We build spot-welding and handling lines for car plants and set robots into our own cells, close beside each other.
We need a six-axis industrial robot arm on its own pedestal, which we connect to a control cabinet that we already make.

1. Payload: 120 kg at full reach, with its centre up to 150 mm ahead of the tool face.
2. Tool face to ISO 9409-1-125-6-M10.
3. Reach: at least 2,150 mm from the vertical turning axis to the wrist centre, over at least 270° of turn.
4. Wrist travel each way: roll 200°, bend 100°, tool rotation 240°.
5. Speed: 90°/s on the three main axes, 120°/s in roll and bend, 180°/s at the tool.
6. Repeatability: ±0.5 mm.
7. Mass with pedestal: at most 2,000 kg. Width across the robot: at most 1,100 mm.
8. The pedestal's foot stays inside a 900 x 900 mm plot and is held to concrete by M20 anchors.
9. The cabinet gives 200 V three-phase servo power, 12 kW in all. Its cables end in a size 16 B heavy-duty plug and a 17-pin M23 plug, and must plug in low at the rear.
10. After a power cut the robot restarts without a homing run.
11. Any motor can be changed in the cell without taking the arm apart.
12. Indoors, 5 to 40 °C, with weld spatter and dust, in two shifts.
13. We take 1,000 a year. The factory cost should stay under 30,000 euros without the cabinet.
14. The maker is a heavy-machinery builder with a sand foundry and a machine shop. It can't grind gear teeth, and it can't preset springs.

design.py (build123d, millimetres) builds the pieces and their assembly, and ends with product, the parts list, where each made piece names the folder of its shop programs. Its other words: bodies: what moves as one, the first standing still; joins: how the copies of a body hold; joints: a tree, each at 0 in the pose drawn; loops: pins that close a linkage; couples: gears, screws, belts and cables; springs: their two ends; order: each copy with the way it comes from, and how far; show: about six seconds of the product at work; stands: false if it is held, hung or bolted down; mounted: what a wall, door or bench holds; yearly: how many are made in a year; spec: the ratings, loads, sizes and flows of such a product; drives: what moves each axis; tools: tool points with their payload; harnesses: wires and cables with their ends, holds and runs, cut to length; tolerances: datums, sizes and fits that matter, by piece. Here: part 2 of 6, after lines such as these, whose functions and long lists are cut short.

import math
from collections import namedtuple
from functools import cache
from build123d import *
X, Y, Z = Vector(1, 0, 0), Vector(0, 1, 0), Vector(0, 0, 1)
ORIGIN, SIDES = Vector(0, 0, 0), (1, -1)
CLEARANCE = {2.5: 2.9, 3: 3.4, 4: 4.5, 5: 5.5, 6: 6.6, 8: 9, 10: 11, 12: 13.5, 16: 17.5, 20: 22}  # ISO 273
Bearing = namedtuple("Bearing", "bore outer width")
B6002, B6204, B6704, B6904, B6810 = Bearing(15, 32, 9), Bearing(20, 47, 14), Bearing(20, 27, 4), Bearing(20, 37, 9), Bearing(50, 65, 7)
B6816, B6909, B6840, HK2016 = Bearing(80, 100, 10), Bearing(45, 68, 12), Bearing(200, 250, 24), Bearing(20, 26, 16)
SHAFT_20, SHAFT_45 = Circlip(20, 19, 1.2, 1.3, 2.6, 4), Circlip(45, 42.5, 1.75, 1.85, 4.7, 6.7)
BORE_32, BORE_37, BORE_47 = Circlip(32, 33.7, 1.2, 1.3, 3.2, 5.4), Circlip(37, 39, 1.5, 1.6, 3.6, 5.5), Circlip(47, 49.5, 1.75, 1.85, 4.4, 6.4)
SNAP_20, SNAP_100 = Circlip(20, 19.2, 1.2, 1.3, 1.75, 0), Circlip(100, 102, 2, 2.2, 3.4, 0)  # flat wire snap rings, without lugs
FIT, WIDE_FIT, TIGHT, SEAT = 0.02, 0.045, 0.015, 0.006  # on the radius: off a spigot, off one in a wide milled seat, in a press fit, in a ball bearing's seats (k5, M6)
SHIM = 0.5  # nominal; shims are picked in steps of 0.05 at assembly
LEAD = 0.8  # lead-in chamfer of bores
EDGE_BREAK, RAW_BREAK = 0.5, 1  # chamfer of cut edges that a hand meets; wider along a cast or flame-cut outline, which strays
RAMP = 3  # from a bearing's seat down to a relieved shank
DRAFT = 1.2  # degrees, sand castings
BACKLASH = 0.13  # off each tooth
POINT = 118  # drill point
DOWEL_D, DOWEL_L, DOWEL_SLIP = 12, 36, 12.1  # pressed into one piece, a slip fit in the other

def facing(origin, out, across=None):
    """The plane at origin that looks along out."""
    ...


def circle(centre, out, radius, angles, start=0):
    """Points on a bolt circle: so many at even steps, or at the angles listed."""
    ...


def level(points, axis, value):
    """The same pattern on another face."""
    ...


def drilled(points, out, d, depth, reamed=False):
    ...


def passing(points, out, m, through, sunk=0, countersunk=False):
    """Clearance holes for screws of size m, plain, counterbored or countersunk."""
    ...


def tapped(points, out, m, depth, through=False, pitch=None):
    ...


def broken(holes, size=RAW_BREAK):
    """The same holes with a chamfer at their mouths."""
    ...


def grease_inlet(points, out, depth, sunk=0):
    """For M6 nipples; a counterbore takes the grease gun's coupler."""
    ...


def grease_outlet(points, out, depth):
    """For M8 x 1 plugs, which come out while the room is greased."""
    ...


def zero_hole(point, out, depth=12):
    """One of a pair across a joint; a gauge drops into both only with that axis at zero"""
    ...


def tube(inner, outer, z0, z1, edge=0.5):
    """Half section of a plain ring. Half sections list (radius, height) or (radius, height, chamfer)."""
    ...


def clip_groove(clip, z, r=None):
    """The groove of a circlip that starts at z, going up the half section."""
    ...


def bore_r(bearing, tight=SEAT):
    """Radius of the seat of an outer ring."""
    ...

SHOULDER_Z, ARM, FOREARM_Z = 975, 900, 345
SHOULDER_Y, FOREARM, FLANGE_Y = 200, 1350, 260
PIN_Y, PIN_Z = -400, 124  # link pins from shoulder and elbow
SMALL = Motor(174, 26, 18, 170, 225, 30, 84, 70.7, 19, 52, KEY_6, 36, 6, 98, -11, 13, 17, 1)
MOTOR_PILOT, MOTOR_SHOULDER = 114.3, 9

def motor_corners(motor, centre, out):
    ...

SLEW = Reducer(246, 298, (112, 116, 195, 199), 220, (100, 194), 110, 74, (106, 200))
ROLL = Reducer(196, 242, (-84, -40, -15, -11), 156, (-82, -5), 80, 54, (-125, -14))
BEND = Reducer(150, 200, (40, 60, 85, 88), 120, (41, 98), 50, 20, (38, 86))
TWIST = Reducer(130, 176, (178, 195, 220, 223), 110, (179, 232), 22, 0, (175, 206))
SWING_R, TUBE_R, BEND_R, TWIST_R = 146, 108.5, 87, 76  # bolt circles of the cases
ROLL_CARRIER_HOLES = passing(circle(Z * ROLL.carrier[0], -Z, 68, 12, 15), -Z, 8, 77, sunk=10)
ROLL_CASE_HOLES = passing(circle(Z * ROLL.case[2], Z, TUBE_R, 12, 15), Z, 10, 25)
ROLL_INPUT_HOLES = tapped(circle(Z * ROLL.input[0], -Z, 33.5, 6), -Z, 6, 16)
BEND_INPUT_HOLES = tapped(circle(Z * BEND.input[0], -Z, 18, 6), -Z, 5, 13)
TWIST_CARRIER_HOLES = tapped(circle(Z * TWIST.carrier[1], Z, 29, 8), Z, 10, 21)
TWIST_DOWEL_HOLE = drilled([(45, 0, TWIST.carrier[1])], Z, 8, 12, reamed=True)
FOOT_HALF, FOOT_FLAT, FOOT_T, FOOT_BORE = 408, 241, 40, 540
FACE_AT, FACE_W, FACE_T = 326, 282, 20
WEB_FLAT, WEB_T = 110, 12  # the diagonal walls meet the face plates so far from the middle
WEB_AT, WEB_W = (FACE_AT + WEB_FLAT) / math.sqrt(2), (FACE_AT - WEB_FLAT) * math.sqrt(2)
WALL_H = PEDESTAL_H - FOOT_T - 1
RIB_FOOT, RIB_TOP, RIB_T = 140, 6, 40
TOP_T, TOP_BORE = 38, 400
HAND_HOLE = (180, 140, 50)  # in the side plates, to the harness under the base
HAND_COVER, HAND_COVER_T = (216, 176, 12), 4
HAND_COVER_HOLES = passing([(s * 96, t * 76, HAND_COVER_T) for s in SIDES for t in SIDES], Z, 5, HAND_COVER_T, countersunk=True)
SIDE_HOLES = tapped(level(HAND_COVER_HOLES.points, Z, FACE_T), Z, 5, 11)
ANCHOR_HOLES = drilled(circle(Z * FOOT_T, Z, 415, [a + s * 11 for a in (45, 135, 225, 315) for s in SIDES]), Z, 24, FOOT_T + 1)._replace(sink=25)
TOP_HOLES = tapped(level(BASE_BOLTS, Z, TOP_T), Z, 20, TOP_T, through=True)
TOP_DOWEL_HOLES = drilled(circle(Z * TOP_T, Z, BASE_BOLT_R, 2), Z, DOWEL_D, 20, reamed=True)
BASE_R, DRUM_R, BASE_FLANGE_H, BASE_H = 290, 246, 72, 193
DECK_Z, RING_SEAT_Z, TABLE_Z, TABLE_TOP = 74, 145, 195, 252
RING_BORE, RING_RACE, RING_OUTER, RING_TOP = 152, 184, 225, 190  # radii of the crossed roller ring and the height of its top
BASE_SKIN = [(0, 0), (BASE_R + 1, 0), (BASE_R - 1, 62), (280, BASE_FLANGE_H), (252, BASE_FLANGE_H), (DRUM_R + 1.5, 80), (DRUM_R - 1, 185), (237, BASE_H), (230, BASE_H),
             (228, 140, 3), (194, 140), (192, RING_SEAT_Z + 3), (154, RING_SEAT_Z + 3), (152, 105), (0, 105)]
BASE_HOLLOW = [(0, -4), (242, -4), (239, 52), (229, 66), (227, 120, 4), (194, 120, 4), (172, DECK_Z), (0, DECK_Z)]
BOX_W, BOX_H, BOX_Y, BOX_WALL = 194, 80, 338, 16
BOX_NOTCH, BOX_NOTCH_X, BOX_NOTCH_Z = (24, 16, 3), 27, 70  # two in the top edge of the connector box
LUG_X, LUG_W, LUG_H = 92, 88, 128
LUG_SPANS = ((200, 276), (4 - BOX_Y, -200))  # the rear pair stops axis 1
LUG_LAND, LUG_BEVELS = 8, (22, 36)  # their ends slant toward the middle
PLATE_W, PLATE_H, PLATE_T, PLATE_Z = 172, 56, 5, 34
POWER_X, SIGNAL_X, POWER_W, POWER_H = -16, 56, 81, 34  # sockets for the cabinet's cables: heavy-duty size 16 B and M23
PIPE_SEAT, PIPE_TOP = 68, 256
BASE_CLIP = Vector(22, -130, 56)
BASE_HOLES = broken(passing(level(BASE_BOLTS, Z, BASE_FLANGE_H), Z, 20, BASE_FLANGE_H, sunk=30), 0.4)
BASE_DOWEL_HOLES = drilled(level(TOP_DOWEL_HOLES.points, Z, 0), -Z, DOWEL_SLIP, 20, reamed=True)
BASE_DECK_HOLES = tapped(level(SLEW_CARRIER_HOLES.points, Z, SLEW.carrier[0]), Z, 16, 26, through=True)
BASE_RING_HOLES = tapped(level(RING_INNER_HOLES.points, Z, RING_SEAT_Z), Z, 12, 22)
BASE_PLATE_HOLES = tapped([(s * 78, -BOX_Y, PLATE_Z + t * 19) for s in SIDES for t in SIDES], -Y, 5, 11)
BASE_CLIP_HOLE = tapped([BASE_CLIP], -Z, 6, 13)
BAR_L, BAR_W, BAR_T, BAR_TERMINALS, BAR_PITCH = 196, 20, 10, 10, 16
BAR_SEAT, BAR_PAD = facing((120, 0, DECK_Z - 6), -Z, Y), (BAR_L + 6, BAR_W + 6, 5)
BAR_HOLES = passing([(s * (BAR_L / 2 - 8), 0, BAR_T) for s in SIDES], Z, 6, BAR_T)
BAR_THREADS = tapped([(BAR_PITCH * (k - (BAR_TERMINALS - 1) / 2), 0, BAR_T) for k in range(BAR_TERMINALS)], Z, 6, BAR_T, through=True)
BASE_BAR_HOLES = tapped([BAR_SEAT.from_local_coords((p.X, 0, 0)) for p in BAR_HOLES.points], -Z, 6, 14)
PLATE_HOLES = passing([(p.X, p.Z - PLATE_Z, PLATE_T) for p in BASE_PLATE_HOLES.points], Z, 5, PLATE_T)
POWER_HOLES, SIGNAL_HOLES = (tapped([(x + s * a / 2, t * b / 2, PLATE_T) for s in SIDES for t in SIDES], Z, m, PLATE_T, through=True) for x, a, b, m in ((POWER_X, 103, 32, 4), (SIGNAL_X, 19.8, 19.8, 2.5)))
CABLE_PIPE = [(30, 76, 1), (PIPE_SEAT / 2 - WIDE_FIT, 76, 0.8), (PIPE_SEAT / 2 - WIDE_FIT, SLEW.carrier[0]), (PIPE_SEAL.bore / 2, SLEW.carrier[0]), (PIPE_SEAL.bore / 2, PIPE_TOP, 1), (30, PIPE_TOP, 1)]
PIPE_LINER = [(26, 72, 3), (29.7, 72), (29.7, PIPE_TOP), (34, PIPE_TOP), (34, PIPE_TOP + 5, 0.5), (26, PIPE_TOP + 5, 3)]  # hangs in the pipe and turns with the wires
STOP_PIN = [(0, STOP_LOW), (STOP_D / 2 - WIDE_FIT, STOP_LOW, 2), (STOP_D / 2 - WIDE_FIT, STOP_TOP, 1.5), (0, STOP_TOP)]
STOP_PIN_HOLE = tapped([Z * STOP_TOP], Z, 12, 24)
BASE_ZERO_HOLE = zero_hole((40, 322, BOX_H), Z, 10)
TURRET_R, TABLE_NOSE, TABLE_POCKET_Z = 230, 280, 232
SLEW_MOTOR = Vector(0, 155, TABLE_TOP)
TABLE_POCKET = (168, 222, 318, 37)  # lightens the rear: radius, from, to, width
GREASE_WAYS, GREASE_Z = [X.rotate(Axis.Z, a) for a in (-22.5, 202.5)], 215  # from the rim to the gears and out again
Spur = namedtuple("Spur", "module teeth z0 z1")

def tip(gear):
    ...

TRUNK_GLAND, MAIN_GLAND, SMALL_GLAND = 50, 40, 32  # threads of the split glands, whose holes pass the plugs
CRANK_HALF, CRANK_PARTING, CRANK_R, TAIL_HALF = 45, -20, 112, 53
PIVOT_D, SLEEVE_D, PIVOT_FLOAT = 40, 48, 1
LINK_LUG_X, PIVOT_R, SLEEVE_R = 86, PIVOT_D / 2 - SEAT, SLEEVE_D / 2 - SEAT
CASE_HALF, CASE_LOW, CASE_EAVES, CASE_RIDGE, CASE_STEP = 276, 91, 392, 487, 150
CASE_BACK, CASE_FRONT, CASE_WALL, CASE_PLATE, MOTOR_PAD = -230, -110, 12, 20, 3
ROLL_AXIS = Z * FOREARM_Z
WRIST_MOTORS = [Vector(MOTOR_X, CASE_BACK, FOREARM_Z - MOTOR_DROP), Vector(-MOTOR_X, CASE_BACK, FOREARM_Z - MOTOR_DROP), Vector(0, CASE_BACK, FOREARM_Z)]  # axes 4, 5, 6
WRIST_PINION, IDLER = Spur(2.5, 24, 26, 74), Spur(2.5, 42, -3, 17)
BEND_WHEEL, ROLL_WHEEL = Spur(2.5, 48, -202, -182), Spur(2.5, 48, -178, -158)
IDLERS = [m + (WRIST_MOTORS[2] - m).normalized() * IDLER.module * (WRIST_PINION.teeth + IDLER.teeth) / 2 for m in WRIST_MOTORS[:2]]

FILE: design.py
IDLER_Y, IDLER_STEP, IDLER_SEAT, IDLER_SPOT = -199, 24, -207, 32
LINK_LUG = [(CASE_BACK + 8, CASE_LOW + 1, 0), (CASE_BACK + 8, 252, 0), (CASE_BACK - 26, 248, -30), (PIN_Y, PIN_Z, 42)]
LUG_SIDES, RIB_WINDOW = (TAIL_HALF + 2, LINK_LUG_X - 4), (17, -160, 162)  # each lug runs on through the cable room as a rib
LUGS = [(1, PIVOT_D, TAIL_HALF, LINK_LUG_X), (-1, SLEEVE_D, TAIL_HALF + PIVOT_FLOAT, LINK_LUG_X - PIVOT_FLOAT)]  # side, bore, inner and outer face
LOBE_R, LOBE_T, LOBE_EDGE, DRUM = 87, 44, 22, 121
LOBE_NECK = (194, 371, -25)  # the blend from each lobe into its slope
LOBE_FLAT, NECK_FLAT, BARREL_FLAT = 261, 85.4, 85  # where the sprues are milled off
HOUSING_FRONT, ELBOW_LUG_R = ROLL.case[1], 85
HOUSING_WEB = [(0, 0, ELBOW_LUG_R + 1), (ELBOW_LUG_R + 1, 95, 0), (HOUSING_FRONT - 4, 212, 0), (HOUSING_FRONT - 4, 290, 0), (CASE_FRONT - 2, 290, 0), (CASE_FRONT - 2, 95, 0), (-ELBOW_LUG_R - 1, 75, 0)]
HOUSING_SLOT = [(-110, -110, 0), (110, -110, 0), (110, -34, 0), (74, -22, -12), (46, 84, 16), (-50, 84, 16), (-78, 62, -12), (-110, 50, 0)]
SLOT_FILLET = 14  # the walls between the lugs take the twist when axis 1 starts and stops, so they end round and blend into the lugs
LOBE_FILLET = 12  # leads that twist from the lobes into the web; a casting would crack in a square corner
HOUSING_DUCT = [(CASE_FRONT - 6, 114, 0), (6, 130, 16), (-58, 184, 16), (CASE_FRONT - 6, 200, 0)]  # its walls take the twist too, and blend like the slot's
DUCT_Z = 168
# The link pulls the joint's top edge open, so six of the sixteen screws pass through a rib under the ridge. All lie under the motor flanges
RIDGE_BOLTS, BOLT_BOSS, WHEEL_ROOM = ((15, 77), (45, 75), (76, 47)), 14, 66
RIDGE_RIB = [(s * x, FOREARM_Z + z, BOLT_BOSS) for s in SIDES for x, z in RIDGE_BOLTS[::-s]]
CASE_BOLTS = [Vector(s * p.X, p.Y, p.Z) for s in SIDES for p in circle(WRIST_MOTORS[0], -Y, 75, (-110, -89, -68, -10, 75)) + [WRIST_MOTORS[2] + (x, 0, z) for x, z in RIDGE_BOLTS]]
CASE_DOWELS = [(s * 105, CASE_FRONT, 190) for s in SIDES]
CASE_HOLES = passing(CASE_BOLTS, -Y, 10, CASE_FRONT - CASE_BACK, sunk=12)
CASE_MOTOR_HOLES = tapped([p for m in WRIST_MOTORS for p in motor_corners(SMALL, m, -Y)], -Y, 12, 25)
CASE_IDLER_HOLES = drilled(IDLERS, -Y, B6204.bore, IDLER_SEAT - CASE_BACK + 2, reamed=True)._replace(bore=30, bore_depth=4.5)
CASE_GLAND_HOLES = tapped([m + (0, MOTOR_PAD, -110) for m in WRIST_MOTORS], -Y, SMALL_GLAND, CASE_PLATE - MOTOR_PAD, through=True, pitch=1.5)
CASE_DOWEL_HOLES = drilled(CASE_DOWELS, Y, DOWEL_SLIP, 20, reamed=True)
CASE_NIPPLES = [grease_inlet([(s * 235, CASE_FRONT, 368)], Y, CASE_WALL + 1) for s in SIDES]
CASE_OUTLETS = [grease_outlet([(s * (CASE_HALF - 1), -170, 205)], X * s, CASE_WALL + 3) for s in SIDES]
CASE_EARTH_HOLE = tapped([(25, CASE_BACK + CASE_PLATE, 142)], Y, 6, 11)
HOUSING_CASE_HOLES = tapped(level(CASE_BOLTS, Y, CASE_FRONT), -Y, 10, 25)
HOUSING_DOWEL_HOLES = drilled(CASE_DOWELS, -Y, DOWEL_D, 20, reamed=True)
HOUSING_TUBE_HOLES = tapped(circle(ROLL_AXIS + Y * HOUSING_FRONT, Y, TUBE_R, 12, 15), Y, 10, 26)
HOUSING_CLAMP_HOLES = [drilled(level(circle(ROLL_AXIS, -Y, TUBE_R, (30, 90, 150, 270)), Y, y), out, d, depth)
                       for y, out in ((CASE_FRONT, -Y), (HOUSING_FRONT, Y)) for d, depth in ((16, 6), (8, 36))]  # for the fixture
HOUSING_GLAND_HOLE = tapped([(0, -12, 100)], -Z, SMALL_GLAND, 14, through=True, pitch=1.5)
HOUSING_NIPPLES = grease_inlet([(s * 67, ELBOW_LUG_R - 0.2, 0) for s in SIDES], Y, 36)  # old grease leaves under the seals' lips

# ---- gears behind the forearm
WRIST_PINION_BLANK = [(SMALL.shaft / 2, MOTOR_SHOULDER, 0.5), (20, MOTOR_SHOULDER, 1), (20, WRIST_PINION.z0), (tip(WRIST_PINION), WRIST_PINION.z0), (tip(WRIST_PINION), WRIST_PINION.z1),
                      (15, WRIST_PINION.z1, 0.5), (15, SMALL.reach + 1), (SMALL.shaft / 2, SMALL.reach + 1)]
IDLER_BLANK = [(21, IDLER.z0), (tip(IDLER), IDLER.z0), (tip(IDLER), IDLER.z1), (30, IDLER.z1), (30, 20, 0.5), (bore_r(B6204), 20, 0.5), (bore_r(B6204), 15.85), (24.75, 15.85), (24.75, B6204.width),
               (bore_r(B6204), B6204.width), (bore_r(B6204), 0), (21, 0)]
IDLER_END = IDLER_Y + IDLER_STEP + B6204.width
IDLER_PIN = [(0, CASE_BACK + 5), (10 + TIGHT, CASE_BACK + 5, 1), (10 + TIGHT, IDLER_SEAT), (15, IDLER_SEAT), (15, IDLER_Y, 2), (10, IDLER_Y), (10, IDLER_END - 0.5, 0.5), (0, IDLER_END - 0.5)]
IDLER_PIN_HOLES = [tapped([Z * IDLER_PIN[end][1]], out, 6, 14) for end, out in ((-1, Z), (0, -Z))]
IDLER_SPACER = tube(10.1, 13, 0, IDLER_STEP, 0.3)
BEND_TUBE_D, BEND_TUBE_BORE, CORE_D = 45, 33, SMALL.shaft  # at their ground ends
BEND_TUBE_STOCK, CORE_STOCK = 46, B6704.bore
BEND_TUBE_START = -216
# The bearing between the two wheels locates the bend tube: a snap ring holds it in the roll wheel, and it stands between the bend wheel and a collar on the tube's step.
WHEEL_SEAT = (-173, -173 + B6816.width)
TUBE_STEP = WHEEL_SEAT[1] + 4
TUBE_COLLAR = [(BEND_TUBE_D / 2 + FIT, WHEEL_SEAT[1]), (43, WHEEL_SEAT[1], 0.5), (43, TUBE_STEP, 0.5), (BEND_TUBE_D / 2 + FIT, TUBE_STEP)]
BEND_WHEEL_BLANK = [(BEND_TUBE_D / 2 + FIT, BEND_TUBE_START, 0.5), (32, BEND_TUBE_START, 1), (32, BEND_WHEEL.z0), (tip(BEND_WHEEL), BEND_WHEEL.z0), (tip(BEND_WHEEL), BEND_WHEEL.z1), (43, BEND_WHEEL.z1),
                    (43, WHEEL_SEAT[0]), (B6816.bore / 2 + SEAT, WHEEL_SEAT[0]), (B6816.bore / 2 + SEAT, WHEEL_SEAT[1] - 0.3, 1), (BEND_TUBE_D / 2 + FIT, WHEEL_SEAT[1] - 0.3, 1)]
BEND_WHEEL_HOLE = tapped([(-32, 0, -209)], -X, 6, 10, through=True)
ROLL_WHEEL_BLANK = [(bore_r(B6816), ROLL_WHEEL.z0, LEAD), (tip(ROLL_WHEEL), ROLL_WHEEL.z0), (tip(ROLL_WHEEL), ROLL_WHEEL.z1), (54, ROLL_WHEEL.z1), (54, -120, 1), (ROLL.input_d / 2, -120, LEAD), (ROLL.input_d / 2, ROLL.input[0]),
                    (26, ROLL.input[0]), (26, -137), (46, -137), (46, WHEEL_SEAT[1]), (bore_r(B6816), WHEEL_SEAT[1]), *clip_groove(SNAP_100, WHEEL_SEAT[0] - SNAP_100.slot, bore_r(B6816))[::-1]]
ROLL_WHEEL_HOLES = passing(level(ROLL_INPUT_HOLES.points, Z, -137), -Z, 6, 12)

# ======================================================================== forearm: a fixed tube round three shafts
NECK_Y, ROLL_BEARING = -225, Bearing(115, 240, 28)  # the wrist's rear face from its centre; crossed rollers
ROLL_BEARING_Y = FOREARM + NECK_Y - ROLL_BEARING.width
ARM_TUBE_D, ARM_TUBE_WALL, TUBE_FLANGE_T, TUBE_NECK = 177.8, 8, 18, 60
# The arm tube is butt-welded to the tapered, bevelled necks of its flanges; the roll tube's socket takes a tube 1% over size.
# Faces, pilots and holes of the three welded flanges are cut after welding.
WELD_BEVEL, WELD_LAND, WELD_STOCK = 7, 2, 1


def tube_flange(stock=0):
    pilot, bore = ROLL.pilot / 2 + WIDE_FIT - stock, ARM_TUBE_D / 2 - ARM_TUBE_WALL
    return [(bore, 5), (pilot, 5), (pilot, -stock, LEAD), (DRUM, -stock, 1 + stock), (DRUM, TUBE_FLANGE_T, 2), (98, TUBE_FLANGE_T),
            (ARM_TUBE_D / 2, TUBE_NECK - WELD_BEVEL), (bore + WELD_LAND, TUBE_NECK), (bore, TUBE_NECK)]


TUBE_FLANGE_HOLES = passing(level(ROLL_CASE_HOLES.points, Z, TUBE_FLANGE_T), Z, 10, TUBE_FLANGE_T)
TUBE_FLANGE_SINKS = drilled(level(TUBE_FLANGE_HOLES.points[::3], Z, 0), -Z, 16, 4)  # for the fixture
TUBE_ZERO_HOLE = zero_hole((0, DRUM, TUBE_FLANGE_T / 2), Y)
ARM_TUBE_ENDS = (ROLL.case[2] + TUBE_NECK, ROLL_BEARING_Y - TUBE_NECK)
ROLL_TUBE_D, ROLL_TUBE_WALL, ROLL_FLANGE_T = 88.9, 5, 14
ROLL_FLANGE_R, ROLL_SOCKET_R, ROLL_PILOT_H = 78, ROLL_TUBE_D / 2 + 0.45, 4


def roll_flange(stock=0):
    pilot = ROLL_BEARING.bore / 2 - FIT + stock
    return [(38, -ROLL_PILOT_H, 1), (pilot, -ROLL_PILOT_H, LEAD + stock), (pilot, -stock), (ROLL_FLANGE_R, -stock, 0.5 + stock), (ROLL_FLANGE_R, ROLL_FLANGE_T, 1), (52, ROLL_FLANGE_T), (51, 26),
            (ROLL_SOCKET_R, 26, 1), (ROLL_SOCKET_R, ROLL_FLANGE_T), (38, ROLL_FLANGE_T)]


ROLL_REAR_HOLES = tapped(level(ROLL_CARRIER_HOLES.points, Z, ROLL_FLANGE_T), Z, 8, ROLL_FLANGE_T, through=True)
# The roll tube ends in a greased spline, a push fit in the front flange, so it grows freely with heat. Wrist, roll bearing and front flange are one unit:
# with the twelve screws of the tube's end out, it draws off the spline and out of both couplings. It goes back with the keys up.
Spline = namedtuple("Spline", "module teeth z0 z1 backlash")
SPLINE, SPLINE_HUB, SPLINE_BORE = Spline(2.5, 34, 4, 38, 0.02), 38, 40.3  # z runs back from the roll bearing
SPLINE_NECK, SPLINE_COLLAR = ROLL_TUBE_D / 2 - ROLL_TUBE_WALL - 0.45, (66, 74)
ROLL_SPLINE = [(33.5, SPLINE.z0, 1.5), (tip(SPLINE), SPLINE.z0, 3), (tip(SPLINE), SPLINE.z1), (SPLINE_NECK, SPLINE.z1), (SPLINE_NECK, SPLINE_COLLAR[0]), (tip(SPLINE) + 4, SPLINE_COLLAR[0], 0.5),
               (tip(SPLINE) + 4, SPLINE_COLLAR[1]), (SPLINE_NECK, SPLINE_COLLAR[1]), (SPLINE_NECK, 94, 1.5), (33.5, 94, 1.5)]
FRONT_FLANGE = [(SPLINE_BORE, -ROLL_PILOT_H, 0.5), (ROLL_BEARING.bore / 2 - FIT, -ROLL_PILOT_H, LEAD), (ROLL_BEARING.bore / 2 - FIT, 0), (ROLL_FLANGE_R + 1, 0, 0.5), (ROLL_FLANGE_R + 1, ROLL_FLANGE_T, 0.5),
                (56, ROLL_FLANGE_T), (56, SPLINE_HUB, 1), (SPLINE_BORE, SPLINE_HUB, 3)]
# Fourteen M10 hold 2,350 N m by friction, and two dowels through flange, bearing and housing would carry the peak of 1,700 N m alone.
NECK_BOLT_R, NECK_DOWEL_D, NECK_DOWEL_L = 70, 10, 60
NECK_DOWEL_SLIP, NECK_SLOT = NECK_DOWEL_D + 0.05, 0.5  # in the bearing they stand in radial slots, which take torque and leave the centring to the spigots
NECK_BOLTS, NECK_DOWELS = circle(ORIGIN, Z, NECK_BOLT_R, [22.5 * k for k in range(16) if k % 8], 11.25), circle(ORIGIN, Z, NECK_BOLT_R, 2, 11.25)
ROLL_FRONT_HOLES = passing(level(NECK_BOLTS, Z, ROLL_FLANGE_T), Z, 10, ROLL_FLANGE_T), drilled(level(NECK_DOWELS, Z, ROLL_FLANGE_T), Z, NECK_DOWEL_SLIP, ROLL_FLANGE_T + 1, reamed=True)
ROLL_TUBE_ENDS = (ROLL.carrier[1] + ROLL_FLANGE_T, ROLL_BEARING_Y - SPLINE_COLLAR[1])
ROLL_OUTER_HOLES = tapped(level(ROLL_CASE_HOLES.points, Z, 0), -Z, 10, 27, through=True)
PINION_END, TWIST_SHAFT_END, TUBE_COUPLING_END = -294, -335, -245  # from the wrist centre
TUBE_COUPLING_L, COUPLING_L = 90, 80
PINION_KEY, TWIST_KEY = -PINION_END - 33, -TWIST_SHAFT_END - 19
BEND_TUBE_ENDS, CORE_ENDS = (BEND_TUBE_START, FOREARM + PINION_END - 2), (CASE_BACK + SMALL.reach + 2, FOREARM + TWIST_SHAFT_END - 2)
BEND_TUBE_KEYS, CORE_KEYS = (BEND_TUBE_ENDS[0] + 23, BEND_TUBE_ENDS[1] - 19), (CORE_ENDS[0] + 19, CORE_ENDS[1] - 19)
TUBE_COUPLING, CORE_COUPLING = tube(BEND_TUBE_D / 2 + FIT, 32, 0, TUBE_COUPLING_L, 1), tube(CORE_D / 2 + FIT, 15, 0, COUPLING_L, 0.8)
TUBE_COUPLING_HOLE, CORE_COUPLING_HOLE = tapped([(-32, 0, 70)], -X, 6, 10, through=True), tapped([(-15, 0, 62)], -X, 5, 6, through=True)
BEND_TUBE_SEATS, CORE_SEATS = ([(z0, z0 + rear), (z1 - front, z1)] for (z0, z1), rear, front in ((BEND_TUBE_ENDS, TUBE_STEP - BEND_TUBE_START, 40), (CORE_ENDS, 42, 42)))
BEND_TUBE_MOUTHS = [drilled([Z * z], Z * -s, 25, 3)._replace(sink=BEND_TUBE_BORE + 3) for z, s in zip(BEND_TUBE_ENDS, SIDES)]  # lead-ins for the steady's O-rings
# The steady keeps the core shaft from whirling: a carrier with a shoulder between two ball bearings, which snap rings hold on the shaft. O-rings in its grooves seat it in the bend tube's raw bore.
STEADY_L, STEADY_RING, STEADY_CORD, STEADY_RINGS = 24, 29, 2.5, (7, 17)
STEADY_Y, STEADY_R, STEADY_ROOT = (sum(CORE_ENDS) - STEADY_L) // 2, BEND_TUBE_BORE / 2 - 0.15, STEADY_RING / 2
STEADY_GROOVES = [(z, z + SNAP_20.slot) for z in (STEADY_Y - SNAP_20.slot, STEADY_Y + STEADY_L)]
STEADY_CARRIER = [(bore_r(B6704), 0, 0.3), (STEADY_R, 0, 1), *[p for z in STEADY_RINGS for p in ((STEADY_R, z - 1.6), (STEADY_ROOT, z - 1.6), (STEADY_ROOT, z + 1.6), (STEADY_R, z + 1.6))], (STEADY_R, STEADY_L, 1),
                  (bore_r(B6704), STEADY_L, 0.3), (bore_r(B6704), STEADY_L - B6704.width), (12.3, STEADY_L - B6704.width), (12.3, B6704.width), (bore_r(B6704), B6704.width)]

# ======================================================================== wrist, from its centre
WRIST_R, WRIST_HALF, NECK_R, CARTRIDGE_D = 100, 60, 58, 82
WRIST_NECK = [(0, NECK_Y), (86, NECK_Y), (86, -195), (NECK_R, -178), (NECK_R, -60), (0, -60)]
WRIST_BEND_HOLES = tapped(circle(X * WRIST_HALF, X, BEND_R, 12, 15), X, 8, 29)
WRIST_COVER_HOLES = tapped(circle(-X * WRIST_HALF, -X, BEND_R, 8, 22.5), -X, 8, 22)
NECK_FACE = facing(Y * NECK_Y, -Y)
WRIST_ROLL_HOLES = tapped([NECK_FACE.from_local_coords(p) for p in NECK_BOLTS], -Y, 10, 25)
WRIST_DOWEL_HOLES = drilled([NECK_FACE.from_local_coords(p) for p in NECK_DOWELS], -Y, NECK_DOWEL_D, 20, reamed=True)
WRIST_CARTRIDGE_HOLES = tapped(circle(Y * NECK_Y, -Y, 50, 4), -Y, 6, 17)
WRIST_NIPPLE, WRIST_OUTLET = broken(grease_inlet([Z * (WRIST_R + 1)], Z, 30, 11)), grease_outlet([-Z * (WRIST_R + 1)], -Z, 30)
WRIST_ZERO_HOLES = [zero_hole((0, NECK_Y + 11, 86), Z, 10), zero_hole((40, 0, WRIST_R + 0.3), Z)]
Bevel = namedtuple("Bevel", "module teeth mate face")  # straight teeth, shafts square; z from the apex
MITRE, BEND_PINION, CROWN = Bevel(3, 16, 16, 10), Bevel(3, 18, 42, 16), Bevel(3, 42, 18, 16)


def cone(gear):
    """Pitch angle and cone distance."""
    return math.atan2(gear.teeth, gear.mate), gear.module * math.hypot(gear.teeth, gear.mate) / 2


def bevel_rim(gear):
    """Half section of the toothed rim: under the toe, toe tip, heel tip, under the heel."""
    angle, reach = cone(gear)
    toe = 1 - gear.face / reach
    return [(round(k * (reach * math.sin(angle) + h * gear.module * math.cos(angle)), 2), round(k * (reach * math.cos(angle) - h * gear.module * math.sin(angle)), 2)) for k, h in ((toe, -1.4), (toe, 1), (1, 1), (1, -1.4))]


# A shim behind each bevel gear, and one under the cartridge, set contact and backlash.
# The mitres are stock pairs, generated and lapped. Crown gear and bend pinion are lapped together after hardening and stay a pair.
MITRE_FACE, MITRE_BACK, CROWN_FACE = 19, 35, 28
MITRE_SEAT, CROWN_SEAT = MITRE_BACK - SHIM, BEND.input[0] - SHIM
MITRE_RIM, PINION_RIM, CROWN_RIM = bevel_rim(MITRE), bevel_rim(BEND_PINION), bevel_rim(CROWN)
MITRE_BLANK = [(7.5, MITRE_FACE, 0.3), (MITRE_RIM[0][0], MITRE_FACE), *MITRE_RIM[1:], (19, 31), (12.5, 31), (12.5, MITRE_SEAT - 0.5), (10.5, MITRE_SEAT), (7.5, MITRE_SEAT, 0.3)]
CROWN_BLANK = [(0, CROWN_FACE), (44, CROWN_FACE), *CROWN_RIM, (60, CROWN_SEAT), (BEND.input_bore / 2 - FIT, CROWN_SEAT), (BEND.input_bore / 2 - FIT, 43, 0.5), (0, 43)]
CROWN_HOLES = passing(level(BEND_INPUT_HOLES.points, Z, CROWN_FACE), -Z, 5, 10, countersunk=True)
CARTRIDGE_Z = (80, 235)
# Only the front bearing's seat is tight. That bearing passes freely over the shank and is pressed on by its inner ring; its outer ring then slides into the cartridge.
PINION_R, PINION_REAR_R, NEEDLE_R = B6909.bore / 2 + SEAT, B6909.bore / 2 - SEAT, bore_r(HK2016, TIGHT)
PINION_SEATS, PINION_RELIEF = (CARTRIDGE_Z[0] + B6909.width, CARTRIDGE_Z[1] - B6909.width), B6909.bore / 2 - 0.5
# The twist shaft's bearing is held by circlips on the shaft and in the pinion. They turn against each other, so a spacer keeps their lugs in different planes.
TWIST_SEAT, TWIST_CLIP = 278, 291
TWIST_SPACER = tube(B6904.bore / 2 + 0.05, 12.5, TWIST_SEAT + B6904.width, TWIST_CLIP, 0.2)
BEND_PINION_BLANK = [(NEEDLE_R, PINION_RIM[0][1], 0.5), *PINION_RIM[:3], (25.5, 63.6), (23, 63.6), (23, 70.5), (25.5, 70.5), (25.5, CARTRIDGE_Z[0]), (PINION_R, CARTRIDGE_Z[0]),
                     (PINION_R, PINION_SEATS[0]), (PINION_RELIEF, PINION_SEATS[0] + RAMP), (PINION_RELIEF, PINION_SEATS[1] - RAMP), (PINION_REAR_R, PINION_SEATS[1]),
                     *clip_groove(SHAFT_45, CARTRIDGE_Z[1], PINION_REAR_R), (PINION_REAR_R, -PINION_END, 1), (B6904.outer / 2, -PINION_END, 0.5), *clip_groove(BORE_37, TWIST_SEAT + B6904.width)[::-1],
                     (B6904.outer / 2, TWIST_SEAT), (16.5, TWIST_SEAT), (16.5, TWIST_SEAT - 3), (12, TWIST_SEAT - 5), (12, 67), (NEEDLE_R, 67)]
CARTRIDGE = [(bore_r(B6909, -SEAT), CARTRIDGE_Z[0], LEAD), (CARTRIDGE_D / 2 - FIT, CARTRIDGE_Z[0], 1), (CARTRIDGE_D / 2 - FIT, SHIM - NECK_Y), (ROLL_BEARING.bore / 2 - FIT, SHIM - NECK_Y), (ROLL_BEARING.bore / 2 - FIT, CARTRIDGE_Z[1], LEAD),
             (bore_r(B6909), CARTRIDGE_Z[1], LEAD), (bore_r(B6909), PINION_SEATS[1]), (31, PINION_SEATS[1]), (31, PINION_SEATS[0]), (bore_r(B6909, -SEAT), PINION_SEATS[0])]
CARTRIDGE_HOLES = passing(circle(Z * CARTRIDGE_Z[1], Z, 50, 4), Z, 6, 10)
TWIST_SHAFT = [(0, MITRE_FACE + 0.5), (7.49, MITRE_FACE + 0.5, 0.5), (7.49, MITRE_BACK), (10, MITRE_BACK, 0.3), *clip_groove(SHAFT_20, TWIST_SEAT - SHAFT_20.slot), *clip_groove(SHAFT_20, TWIST_CLIP),
               (10, TWIST_CLIP + 4), (CORE_D / 2, TWIST_CLIP + 4), (CORE_D / 2, -TWIST_SHAFT_END, 0.8), (0, -TWIST_SHAFT_END)]
GEAR_END_HOLE = tapped([Z * (MITRE_FACE + 0.5)], -Z, 5, 11)
MITRE_KEY = 27.3
SIDE_X, OUTER_X, SPUR_END = 86, 93, 109  # gear arm's inner face, outer bearings, outer face of the spur gears
CROSS_SHAFT = [(0, MITRE_FACE + 0.5), (7.5, MITRE_FACE + 0.5, 0.5), (7.5, MITRE_BACK + B6002.width), (9.5, MITRE_BACK + B6002.width), (9.5, OUTER_X - B6002.width), (7.5, OUTER_X - B6002.width), (7.5, SPUR_END - 0.5, 0.5), (0, SPUR_END - 0.5)]
SPUR_END_HOLE, SPUR_KEY = tapped([Z * (SPUR_END - 0.5)], Z, 5, 11), MITRE_FACE + SPUR_END - MITRE_KEY
SIDE_COVER = [(bore_r(B6002), MITRE_BACK, 0.5), (23, MITRE_BACK, 1), (27, 54), (BEND.pilot / 2 - WIDE_FIT, 54, 1), (BEND.pilot / 2 - WIDE_FIT, WRIST_HALF), (WRIST_R, WRIST_HALF, 0.5), (WRIST_R, 84, 2), (27, 84), (27, SIDE_X),
              (B6810.bore / 2 + SEAT, SIDE_X), (B6810.bore / 2 + SEAT, OUTER_X, 0.5), (bore_r(B6002), OUTER_X, 0.5), (bore_r(B6002), OUTER_X - B6002.width), (14, OUTER_X - B6002.width), (14, MITRE_BACK + B6002.width), (bore_r(B6002), MITRE_BACK + B6002.width)]
SIDE_COVER_HOLES = broken(passing(circle(Z * 84, Z, BEND_R, 8, 22.5), Z, 8, 24, sunk=8.5), EDGE_BREAK)
SIDE_GEAR, SIDE_IDLER = Spur(2, 35, 97, SPUR_END), Spur(2, 35, 97, SPUR_END)
HEAD_Y = 2 * SIDE_GEAR.module * SIDE_GEAR.teeth  # second cross shaft
TWIST_END_HOLE = tapped([Z * (HEAD_Y + MITRE_FACE + 0.5)], -Z, 5, 11)
SIDE_GEAR_BLANK = [(7.5, OUTER_X, 0.3), (10.5, OUTER_X), (12.5, OUTER_X + 0.5), (12.5, SIDE_GEAR.z0), (tip(SIDE_GEAR), SIDE_GEAR.z0), (tip(SIDE_GEAR), SPUR_END), (7.5, SPUR_END, 0.3)]
SIDE_IDLER_BLANK = [(14, SIDE_IDLER.z0), (tip(SIDE_IDLER), SIDE_IDLER.z0), (tip(SIDE_IDLER), SPUR_END), (21, SPUR_END), (21, SPUR_END + 4, 0.5), (bore_r(B6002), SPUR_END + 4, 0.5), (bore_r(B6002), SPUR_END + 1.3),
                    (16.85, SPUR_END + 1.3), (16.85, SPUR_END), (bore_r(B6002), SPUR_END), (bore_r(B6002), SPUR_END - B6002.width), (14, SPUR_END - B6002.width)]
GEAR_FLOOR, GEAR_RIM, GEAR_ARM_R, GEAR_ROOM_R, GEAR_PILOT, LID_T = 95, 116, 54, 41, 56, 4
SIDE_PIN = [(0, SIDE_X + 4), (7.5 + TIGHT, SIDE_X + 4, 0.5), (7.5 + TIGHT, GEAR_FLOOR - 1), (12.5, GEAR_FLOOR - 1), (12.5, SPUR_END - B6002.width, 3), (7.5, SPUR_END - B6002.width), (7.5, SPUR_END - 0.5, 0.5), (0, SPUR_END - 0.5)]
SIDE_PIN_HOLE, SIDE_PIN_SPOT = tapped(SPUR_END_HOLE.points, Z, 5, 20.5), 26
GEAR_ARM_PAD = [(HEAD_Y - 2, -58, 12), (HEAD_Y + 38, -54, 12), (HEAD_Y + 38, 54, 12), (HEAD_Y - 2, 58, 12)]
GEAR_ARM_HOLES = passing([(x, y, GEAR_RIM) for x, y, _ in GEAR_ARM_PAD], Z, 8, GEAR_RIM - SIDE_X, sunk=10)
GEAR_ARM_SIDE = [(0, 0, GEAR_ARM_R), GEAR_ARM_PAD[0], (HEAD_Y + 42, -54, 12), (HEAD_Y + 42, 54, 12), GEAR_ARM_PAD[3]]
LID_BOLTS = [(-47.5, 0), (10, 48), (10, -48), (100, 52), (100, -52), (HEAD_Y + 47.5, 0)]
GEAR_ARM_LID_HOLES = tapped([(x, y, GEAR_RIM) for x, y in LID_BOLTS], Z, 4, 11)
GEAR_ARM_PIN_HOLE = drilled([(HEAD_Y / 2, 0, SIDE_X)], -Z, 15, 11, reamed=True)._replace(bore=22, bore_depth=3.5)
GEAR_ARM_WAY = X.rotate(Axis.Z, 225)
GEAR_ARM_NIPPLE, GEAR_ARM_OUTLET = grease_inlet([GEAR_ARM_WAY * GEAR_ARM_R + Z * 104], GEAR_ARM_WAY, 15), grease_outlet([(HEAD_Y + GEAR_ARM_R, 20, 104)], X, 23)
LID_HOLES = passing([(x, y, LID_T) for x, y in LID_BOLTS], Z, 4, LID_T, countersunk=True)
HEAD_BACK, HEAD_FRONT, HEAD_ARM, HEAD_ARM_R = 105, TWIST.case[1], (93, 121), 68
HEAD_PLAN = [(-SIDE_X - 2, HEAD_BACK, 0), (HEAD_ARM[0] - 10, HEAD_BACK - 8, -8), (HEAD_ARM[0] - 2, -80, 0), (HEAD_ARM[1] + 2, -80, 0), (HEAD_ARM[1] - 38, 110, 40), (90, HEAD_FRONT + 2, 0), (-SIDE_X - 2, HEAD_FRONT + 2, 0)]
HEAD_SIDE = [(0, 0, HEAD_ARM_R), (HEAD_FRONT, -72, 0), (HEAD_FRONT, 72, 0)]
HEAD_BEVEL = [(HEAD_BACK - 12, 28), (HEAD_BACK + 22, 80), (HEAD_BACK - 12, 80)]  # clears the neck at full bend
HEAD_BARREL = [(0, 140), (66, 140), (TWIST.flange / 2 - 2.5, 165), (TWIST.flange / 2 - 2.5, HEAD_FRONT), (0, HEAD_FRONT)]
HEAD_ROOM = (-62, 72, 112, 180, 38)  # x from, to; y from, to; half height
HEAD_ARM_HOLES = broken(passing(circle(X * HEAD_ARM[1], X, 46, 8, 22.5), X, 10, 28, sunk=11))
HEAD_FRONT_HOLES = tapped(circle(Y * HEAD_FRONT, Y, TWIST_R, 12, 15), Y, 8, 17)
HEAD_SIDE_HOLES = tapped([(-SIDE_X, y, z) for y, z, _ in GEAR_ARM_PAD], -X, 8, 18)
HEAD_NIPPLE, HEAD_OUTLET = (port([(0, 133, s * 71)], Z * s, 34) for port, s in zip((grease_inlet, grease_outlet), SIDES))
HEAD_ZERO_HOLES = [zero_hole((108, 0, HEAD_ARM_R + 0.2), Z, 10), zero_hole((0, HEAD_FRONT - 15, BARREL_FLAT), Z)]
# ISO 9409-1-125-6-M10
PILOT_FLOOR, FLANGE_LID_T = FLANGE_Y - 10, 2
TOOL_FLANGE = [(10, TWIST.carrier[1]), (TWIST.carrier_d / 2, TWIST.carrier[1]), (TWIST.carrier_d / 2, 228, LEAD), (108, 228, 2), (108, 248, 1), (80 - FIT, 248), (80 - FIT, FLANGE_Y, LEAD), (40, FLANGE_Y, LEAD), (40, PILOT_FLOOR), (10, PILOT_FLOOR)]
TOOL_HOLES = tapped(circle(Z * FLANGE_Y, Z, 62.5, 6, 30), Z, 10, 20)._replace(sink=16)
TOOL_PIN_HOLE = drilled(circle(Z * FLANGE_Y, Z, 62.5, 1), Z, 10, 12, reamed=True)
TOOL_DOWEL_HOLE, TOOL_ZERO_HOLE = TWIST_DOWEL_HOLE._replace(out=-Z, d=8.05), zero_hole((0, -108, 239), -Y)
TOOL_FLANGE_HOLES = passing(level(TWIST_CARRIER_HOLES.points, Z, PILOT_FLOOR), Z, 10, 18, sunk=10.5)

# ======================================================================== sketches and features that pieces share
def chamfered(profile):
    """The corners of a half section, with its chamfers."""
    points = []
    for before, here, after in zip(profile[-1:] + profile[:-1], profile, profile[1:] + profile[:1]):
        if len(here) > 2 and here[2]:
            points += [tuple(h + (o - h) * here[2] / math.dist(here[:2], other[:2]) for h, o in zip(here[:2], other)) for other in (before, after)]
        else:
            points.append(tuple(here[:2]))
    return points


def polygon(points):
    return Face(Wire.make_polygon([(*p, 0) for p in points]))


def outline(circles):
    """The face that a taut band round these circles closes."""
    lines = []
    for (u0, v0, r0), (u1, v1, r1) in zip(circles, circles[1:] + circles[:1]):
        a = math.atan2(v1 - v0, u1 - u0) - math.acos((r0 - r1) / math.hypot(u1 - u0, v1 - v0))
        out = Vector(math.cos(a), math.sin(a))
        lines.append((Vector(u0, v0) + out * r0, Vector(u1, v1) + out * r1))
    edges = []
    for (start, end), (onward, _) in zip(lines, lines[1:] + lines[:1]):
        edges.append(Edge.make_line(start, end))
        if (onward - end).length > 1e-6:
            edges.append(Edge.make_tangent_arc(end, end - start, onward))
    return Face(Wire(edges))


def oblong(width, height, radius, u=0, v=0):
    return outline([(u + s * (width / 2 - radius), v + t * (height / 2 - radius), radius) for s, t in ((-1, -1), (1, -1), (1, 1), (-1, 1))])


def disc(radius, u=0, v=0):
    return Pos(u, v) * Face(Wire.make_circle(radius))


def regular(flats, sides, start=0):
    return polygon([(p.X, p.Y) for p in circle(ORIGIN, Z, flats / 2 / math.cos(math.pi / sides), sides, start)])


def octagon(half, flat):
    return polygon([(half, -flat), (half, flat), (flat, half), (-flat, half), (-half, flat), (-half, -flat), (-flat, -half), (flat, -half)])


def turn(profile, plane=Plane.XY, mode=Mode.ADD):
    """Revolves a half section about the plane's normal."""
    revolve(plane.location * (Plane.XZ * polygon(chamfered(profile))), Axis(plane.origin, plane.z_dir), mode=mode)


def along_x(sketch, x0, x1, mode=Mode.ADD, taper=0):
    """Extrudes a side view, drawn in (y, z)."""
    pushed(Plane.YZ.offset(x0) * sketch, X * (x1 - x0), mode, taper)


def along_y(sketch, y0, y1, mode=Mode.ADD, taper=0):
    """Extrudes a rear view, drawn in (x, z)."""
    pushed(Plane.XZ.offset(-y0) * sketch, Y * (y1 - y0), mode, taper)


def along_z(sketch, z0, z1, mode=Mode.ADD, taper=0):
    """Extrudes a plan, drawn in (x, y)."""
    pushed(Plane.XY.offset(z0) * sketch, Z * (z1 - z0), mode, taper)


def pushed(sketch, way, mode=Mode.ADD, taper=0):
    extrude([f if f.normal_at().dot(way) > 0 else -f for f in sketch.faces()], way.length, taper=taper, mode=mode)


def slab(sketch, half, parting=0):
    """A cast body across x, with draft both ways from its parting."""
    for s in SIDES:
        along_x(sketch, parting, s * half, taper=DRAFT)


def seat(mouth, out, d, depth, lead=LEAD):
    """A bored seat with a flat floor and a lead-in."""
    turn([(0, 0), (d / 2 + lead, 0), *([(d / 2, -lead)] if lead else []), (d / 2, -depth), (0, -depth)], facing(mouth, out), Mode.SUBTRACT)


def flat_faces(shape, point, out):
    """The flat faces at the level of this point that look along out, the largest first."""
    faces = [face for face in shape.faces().filter_by(GeomType.PLANE) if face.normal_at().dot(out) > 0.99999 and abs((face.center() - Vector(point)).dot(out)) < 1e-4]
    return sorted(faces, key=lambda face: -face.area)


def rims(shape, point, out, openings=0):
    """The outline of the flat face at this level, and those of so many of its largest openings."""
    face = flat_faces(shape, point, out)[0]
    return [face.outer_wire(), *sorted(face.inner_wires(), key=lambda wire: -wire.length)[:openings]]


def break_edges(wires, size=RAW_BREAK):
    chamfer([edge for wire in wires for edge in wire.edges()], size)


def break_along(rim, out, size=RAW_BREAK):
    """A chamfer along part of the outline of a face that looks along out; it stops where the rim ends."""
    for edge in rim.edges():
        start, aside = edge @ 0, (edge % 0).cross(out)
        away = aside if aside.dot(start - rim.bounding_box().center()) > 0 else -aside
        sweep(Face(Wire.make_polygon([start + (away * u + out * v) * size for u, v in ((-2, 1), (1, -2), (1, 1))])), edge, mode=Mode.SUBTRACT)


def straightened(edges):
    """A rim of arcs and straight lines."""
    return Wire([edge if edge.geom_type == GeomType.CIRCLE else Edge.make_line(edge @ 0, edge @ 1) for edge in edges])


def point_length(d):
    return d / 2 / math.tan(math.radians(POINT / 2))


def drill(*tables):
    """Cuts the holes of these tables; threads are plain, at their major diameter."""
    holes = []
    for h in tables:
        wide = (h.tap or h.d) / 2
        entry = h.bore / 2 or wide
        mouth = ([(h.sink / 2, 0), (entry, entry - h.sink / 2)] if h.sink else [(entry, 0)]) + [(entry, -h.bore_depth), (wide, -h.bore_depth)] * bool(h.bore)
        if h.relief:
            mouth = [(CLEARANCE[h.tap] / 2, 0), (CLEARANCE[h.tap] / 2, -h.relief), (wide, -h.relief - point_length(CLEARANCE[h.tap] - h.tap))]
        depth = max(h.depth, h.tap_depth)
        thread = [(wide, -h.tap_depth)] + [(h.d / 2, -h.tap_depth)] * (depth > h.tap_depth) if h.tap else []
        section = [(0, 0), *mouth, *thread, (h.d / 2, -depth), (0, -depth - point_length(h.d))]
        hole = Solid.revolve(Plane.XZ * polygon(section), 360, Axis.Z)
        holes += [facing(p, h.out).location * hole for p in h.points]
    if holes:
        add(holes, mode=Mode.SUBTRACT)


def keyseat(key, shaft_d, z):
    """A closed seat on the +x side of a shaft."""
    ends = (key.length - key.width) / 2
    along_x(outline([(0, z - ends, key.width / 2), (0, z + ends, key.width / 2)]), shaft_d / 2 - key.seat, shaft_d / 2 + 1, Mode.SUBTRACT)


def keyway(key, bore_d, z0, z1):
    """A broached way on the +x side of a bore."""
    along_z(polygon([(0, -key.width / 2), (bore_d / 2 + key.hub, -key.width / 2), (bore_d / 2 + key.hub, key.width / 2), (0, key.width / 2)]), z0, z1, Mode.SUBTRACT)


def flank(module, teeth, radius, backlash=BACKLASH):
    """The point at this radius on the 20 degree involute of the tooth space that lies on +x."""
    pitch_r, pressure = module * teeth / 2, math.radians(20)
    roll = math.acos(min(pitch_r * math.cos(pressure) / radius, 1))
    half = (math.pi * module / 2 + backlash) / (2 * pitch_r) + math.tan(roll) - roll - math.tan(pressure) + pressure
    return Vector(radius * math.cos(half), radius * math.sin(half))


def tooth_space(module, teeth, backlash=BACKLASH, exact=False):
    """Its flanks are arcs through three points of the involute, or splines that follow it."""
    pitch_r = module * teeth / 2
    root, top = pitch_r - 1.25 * module, pitch_r + 1.15 * module
    start = max(root, pitch_r * math.cos(math.radians(20)))
    start = root if start - root < 0.1 else start
    shares = [(k / 5) ** 2 for k in range(6)] if exact else (0, 0.5, 1)
    left = [flank(module, teeth, r, backlash) for r in (root, *[start + share * (top - start) for share in shares])]
    right = [Vector(p.X, -p.Y) for p in left]
    edges = [Edge.make_spline(side[1:]) if exact else Edge.make_three_point_arc(*side[1:]) for side in (left, right)] + [Edge.make_line(*side[:2]) for side in (left, right) if start > root]
    return Face(Wire(edges + [Edge.make_line(left[0], right[0]), Edge.make_three_point_arc(left[-1], (top + module / 3, 0), right[-1])]))


def spur_teeth(gear, backlash=BACKLASH):
    """Cuts the spaces; a tooth stands on +x."""
    space = Solid.extrude(Pos(0, 0, gear.z0) * tooth_space(gear.module, gear.teeth, backlash), Z * (gear.z1 - gear.z0))
    add([Rot(0, 0, 360 * (k + 0.5) / gear.teeth) * space for k in range(gear.teeth)], mode=Mode.SUBTRACT)


def spline_broach():
    """Section of the inner spline, whose teeth fill the spaces of the outer one; a gap lies on +x."""
    tooth = tooth_space(SPLINE.module, SPLINE.teeth, 0)
    return (disc(tip(SPLINE) + 0.3) - [Rot(0, 0, 360 * (k + 0.5) / SPLINE.teeth) * tooth for k in range(SPLINE.teeth)]).face()


def bevel_space(gear):
    """A tooth space on +x: the involute of the back cone, running straight to the apex."""
    angle, reach = cone(gear)
    back = Plane(Z * reach / math.cos(angle), x_dir=(math.cos(angle), 0, -math.sin(angle)), z_dir=(math.sin(angle), 0, math.cos(angle)))
    heel = back * tooth_space(gear.module, gear.teeth / math.cos(angle), exact=True).outer_wire()
    return Solid.make_loft([heel.scale(k, about=ORIGIN) for k in (1 - (gear.face + 1) / reach, 1 + 7 / reach)], ruled=True)


def bevel_teeth(gear):
    space = bevel_space(gear)
    add([Rot(0, 0, 360 * (k + 0.5) / gear.teeth) * space for k in range(gear.teeth)], mode=Mode.SUBTRACT)


def turned(profile, *holes):
    """A round piece from its half section and its holes."""
    with BuildPart() as piece:
        turn(profile)
        drill(*holes)
    return piece.part


def plate(sketch, thickness, *holes, openings=()):
    """A flat piece from its outline, its openings and its holes."""
    with BuildPart() as piece:
        along_z(sketch, 0, thickness)
        for opening in openings:
            along_z(opening, 0, thickness, Mode.SUBTRACT)
        drill(*holes)
    return piece.part


def edged(blank):
    """A cover with the outline of its outer face broken."""
    with BuildPart() as piece:
        add(blank)
        break_edges(rims(piece.part, blank.bounding_box().max, Z), EDGE_BREAK)
    return piece.part


def shim(outer, inner, holes, thickness=SHIM):
    """A flat ring with the screw holes of the flange that it lies under."""
    return plate(disc(outer), thickness, drilled(level(holes.points, Z, thickness), Z, holes.d, thickness + 1), openings=[disc(inner)])


def spur_gear(blank, gear, *holes, key=None):
    with BuildPart() as piece:
        turn(blank)
        spur_teeth(gear)
        if key:
            keyway(key, 2 * min(p[0] for p in blank), min(p[1] for p in blank), max(p[1] for p in blank))
        drill(*holes)
    return piece.part


def hexagon_piece(profile, flats, *holes):
    """Turned from hexagon bar."""
    with BuildPart() as piece:
        turn(profile)
        along_z(regular(flats, 6), min(p[1] for p in profile), max(p[1] for p in profile), Mode.INTERSECT)
        drill(*holes)
    return piece.part


# ======================================================================== pedestal
def pedestal_foot_blank():
    return plate(octagon(FOOT_HALF, FOOT_FLAT), FOOT_T, openings=[disc(FOOT_BORE / 2)])


def make_pedestal_foot():
    blank = pedestal_foot_blank()
    with BuildPart() as foot:
        add(blank)
        for side in ((ORIGIN, -Z), (Z * FOOT_T, Z)):
            break_edges(rims(foot.part, *side, openings=1))
        drill(ANCHOR_HOLES)
    return foot.part


def make_pedestal_face():
    return plate(oblong(FACE_W, WALL_H, 0), FACE_T)


def make_pedestal_side():
    return plate(oblong(FACE_W, WALL_H, 0), FACE_T, SIDE_HOLES, openings=[oblong(*HAND_HOLE)])


def make_hand_hole_cover():
    return plate(oblong(*HAND_COVER), HAND_COVER_T, HAND_COVER_HOLES)


def pedestal_web_blank():
    return plate(oblong(WEB_W, WALL_H, 0), WEB_T)


def web_rim(web):
    """The outer top edge, the only one that no weld covers."""
    return web.edges().group_by(Axis.Z)[-1].sort_by(Axis.Y)[-1]


def make_pedestal_web():
    blank = pedestal_web_blank()
    with BuildPart() as web:
        add(blank)
        chamfer(web_rim(web.part), EDGE_BREAK)
    return web.part


def make_pedestal_rib():
    return plate(polygon([(0, 0), (RIB_FOOT, 0), (RIB_FOOT, RIB_TOP), (RIB_TOP, WALL_H), (0, WALL_H)]), RIB_T)


def pedestal_top_blank():
    return plate(octagon(FACE_AT, WEB_FLAT - WEB_T * math.sqrt(2)), TOP_T, openings=[disc(TOP_BORE / 2)])


def make_pedestal_top():
    blank = pedestal_top_blank()
    with BuildPart() as top:
        add(blank)
        break_edges(rims(top.part, Z * TOP_T, Z), EDGE_BREAK)
        for side in ((ORIGIN, -Z), (Z * TOP_T, Z)):
            break_edges(rims(top.part, *side, openings=1)[1:])
        drill(TOP_HOLES, TOP_DOWEL_HOLES)
    return top.part


# ======================================================================== base and axis 1
def lug_plan(side, root, end, bevel, r=10):
    inner, outer = LUG_X - LUG_W / 2 + r, LUG_X + LUG_W / 2 - r
    return outline([(side * x, y, r) for x, y in ((inner, root + r), (outer, root + r), (outer, end - r), (outer - LUG_LAND, end - r), (inner, end - r - bevel))[::side]])


@cache
def base_casting():
    with BuildPart() as base:
        along_z(oblong(BOX_W, 2 * BOX_Y + 4, 12), 0, BOX_H, taper=DRAFT)
        fillet(base.edges().group_by(Axis.Z)[-1], 9)
        for span, bevel, a in zip(LUG_SPANS, LUG_BEVELS, (0, 180)):
            for s in SIDES:
                along_z(Rot(0, 0, a) * lug_plan(s, *sorted(abs(y) for y in span), bevel), 0, LUG_H, taper=DRAFT)
        fillet(base.edges().group_by(Axis.Z)[-1], 6)
        for s in SIDES:
            along_z(oblong(*BOX_NOTCH, s * BOX_NOTCH_X, -BOX_Y), BOX_H, BOX_NOTCH_Z, Mode.SUBTRACT, 3)
        along_z(disc(235), 0, BASE_H, Mode.SUBTRACT)
        turn(BASE_SKIN)
        turn(BASE_HOLLOW, mode=Mode.SUBTRACT)
        along_z(oblong(BOX_W - 3 * BOX_WALL, 2 * (BOX_Y - BOX_WALL), 10), -4, BOX_H - BOX_WALL, Mode.SUBTRACT, 2)
        along_z(disc(26, BASE_CLIP.X - 10, BASE_CLIP.Y), DECK_Z, BASE_CLIP.Z, taper=5)
        pushed(BAR_SEAT * oblong(*BAR_PAD), Z * (DECK_Z - BAR_SEAT.origin.Z), taper=-5)
        along_y(oblong(PLATE_W + 2, PLATE_H + 2, 4, 0, PLATE_Z), -BOX_Y, -BOX_Y - 4, Mode.SUBTRACT)
        along_y(oblong(136, 44, 4, 0, PLATE_Z), -BOX_Y, -BOX_Y + 22, Mode.SUBTRACT)
    return base.part


def make_base():
    with BuildPart() as base:
        add(base_casting())
        seat(Z * (RING_SEAT_Z + 3), Z, 2 * RING_RACE, 3)
        seat(Z * 105, Z, SLEW.carrier_d, 5)
        seat(Z * SLEW.carrier[0], Z, PIPE_SEAT, 27)
        drill(BASE_HOLES, BASE_DOWEL_HOLES, BASE_ZERO_HOLE, BASE_DECK_HOLES, BASE_RING_HOLES, BASE_PLATE_HOLES, BASE_CLIP_HOLE, BASE_BAR_HOLES)
    return base.part


def make_connector_plate():
    return plate(oblong(PLATE_W, PLATE_H, 3), PLATE_T, PLATE_HOLES, POWER_HOLES, SIGNAL_HOLES, openings=[oblong(POWER_W + 1, POWER_H + 1, 2, POWER_X), disc(10, SIGNAL_X)])


def make_earth_bar():
    return plate(oblong(BAR_L, BAR_W, 0), BAR_T, BAR_HOLES, BAR_THREADS)


def make_cable_pipe():
    return turned(CABLE_PIPE)


def make_pipe_liner():
    return turned(PIPE_LINER)


def make_slew_stop_pin():
    return turned(STOP_PIN, STOP_PIN_HOLE)


def table_plan():
    return outline([(0, 0, TURRET_R), (TURRET_R - 16, TABLE_NOSE - 12, 12), (16 - TURRET_R, TABLE_NOSE - 12, 12)])


@cache
def turntable_casting():
    radius, start, end, width = TABLE_POCKET
    with BuildSketch() as groove:
        SlotArc(Edge.make_circle(radius, start_angle=start, end_angle=end), width)
    with BuildPart() as table:
        along_z(table_plan(), TABLE_TOP, TABLE_Z, taper=DRAFT)
        along_z(disc(SLEW.pilot / 2 - 2), TABLE_Z, TABLE_POCKET_Z, Mode.SUBTRACT, 2)
        along_z(groove.sketch, TABLE_Z, TABLE_POCKET_Z, Mode.SUBTRACT, 2)
        for way in GREASE_WAYS:
            along_z(outline([(r * way.X, r * way.Y, 10) for r in (100, 179)]), TABLE_Z, GREASE_Z + 10, Mode.SUBTRACT, 2)
        along_z(disc(47, 0, SLEW_MOTOR.Y), TABLE_Z, TABLE_TOP, Mode.SUBTRACT, 2)
    return table.part
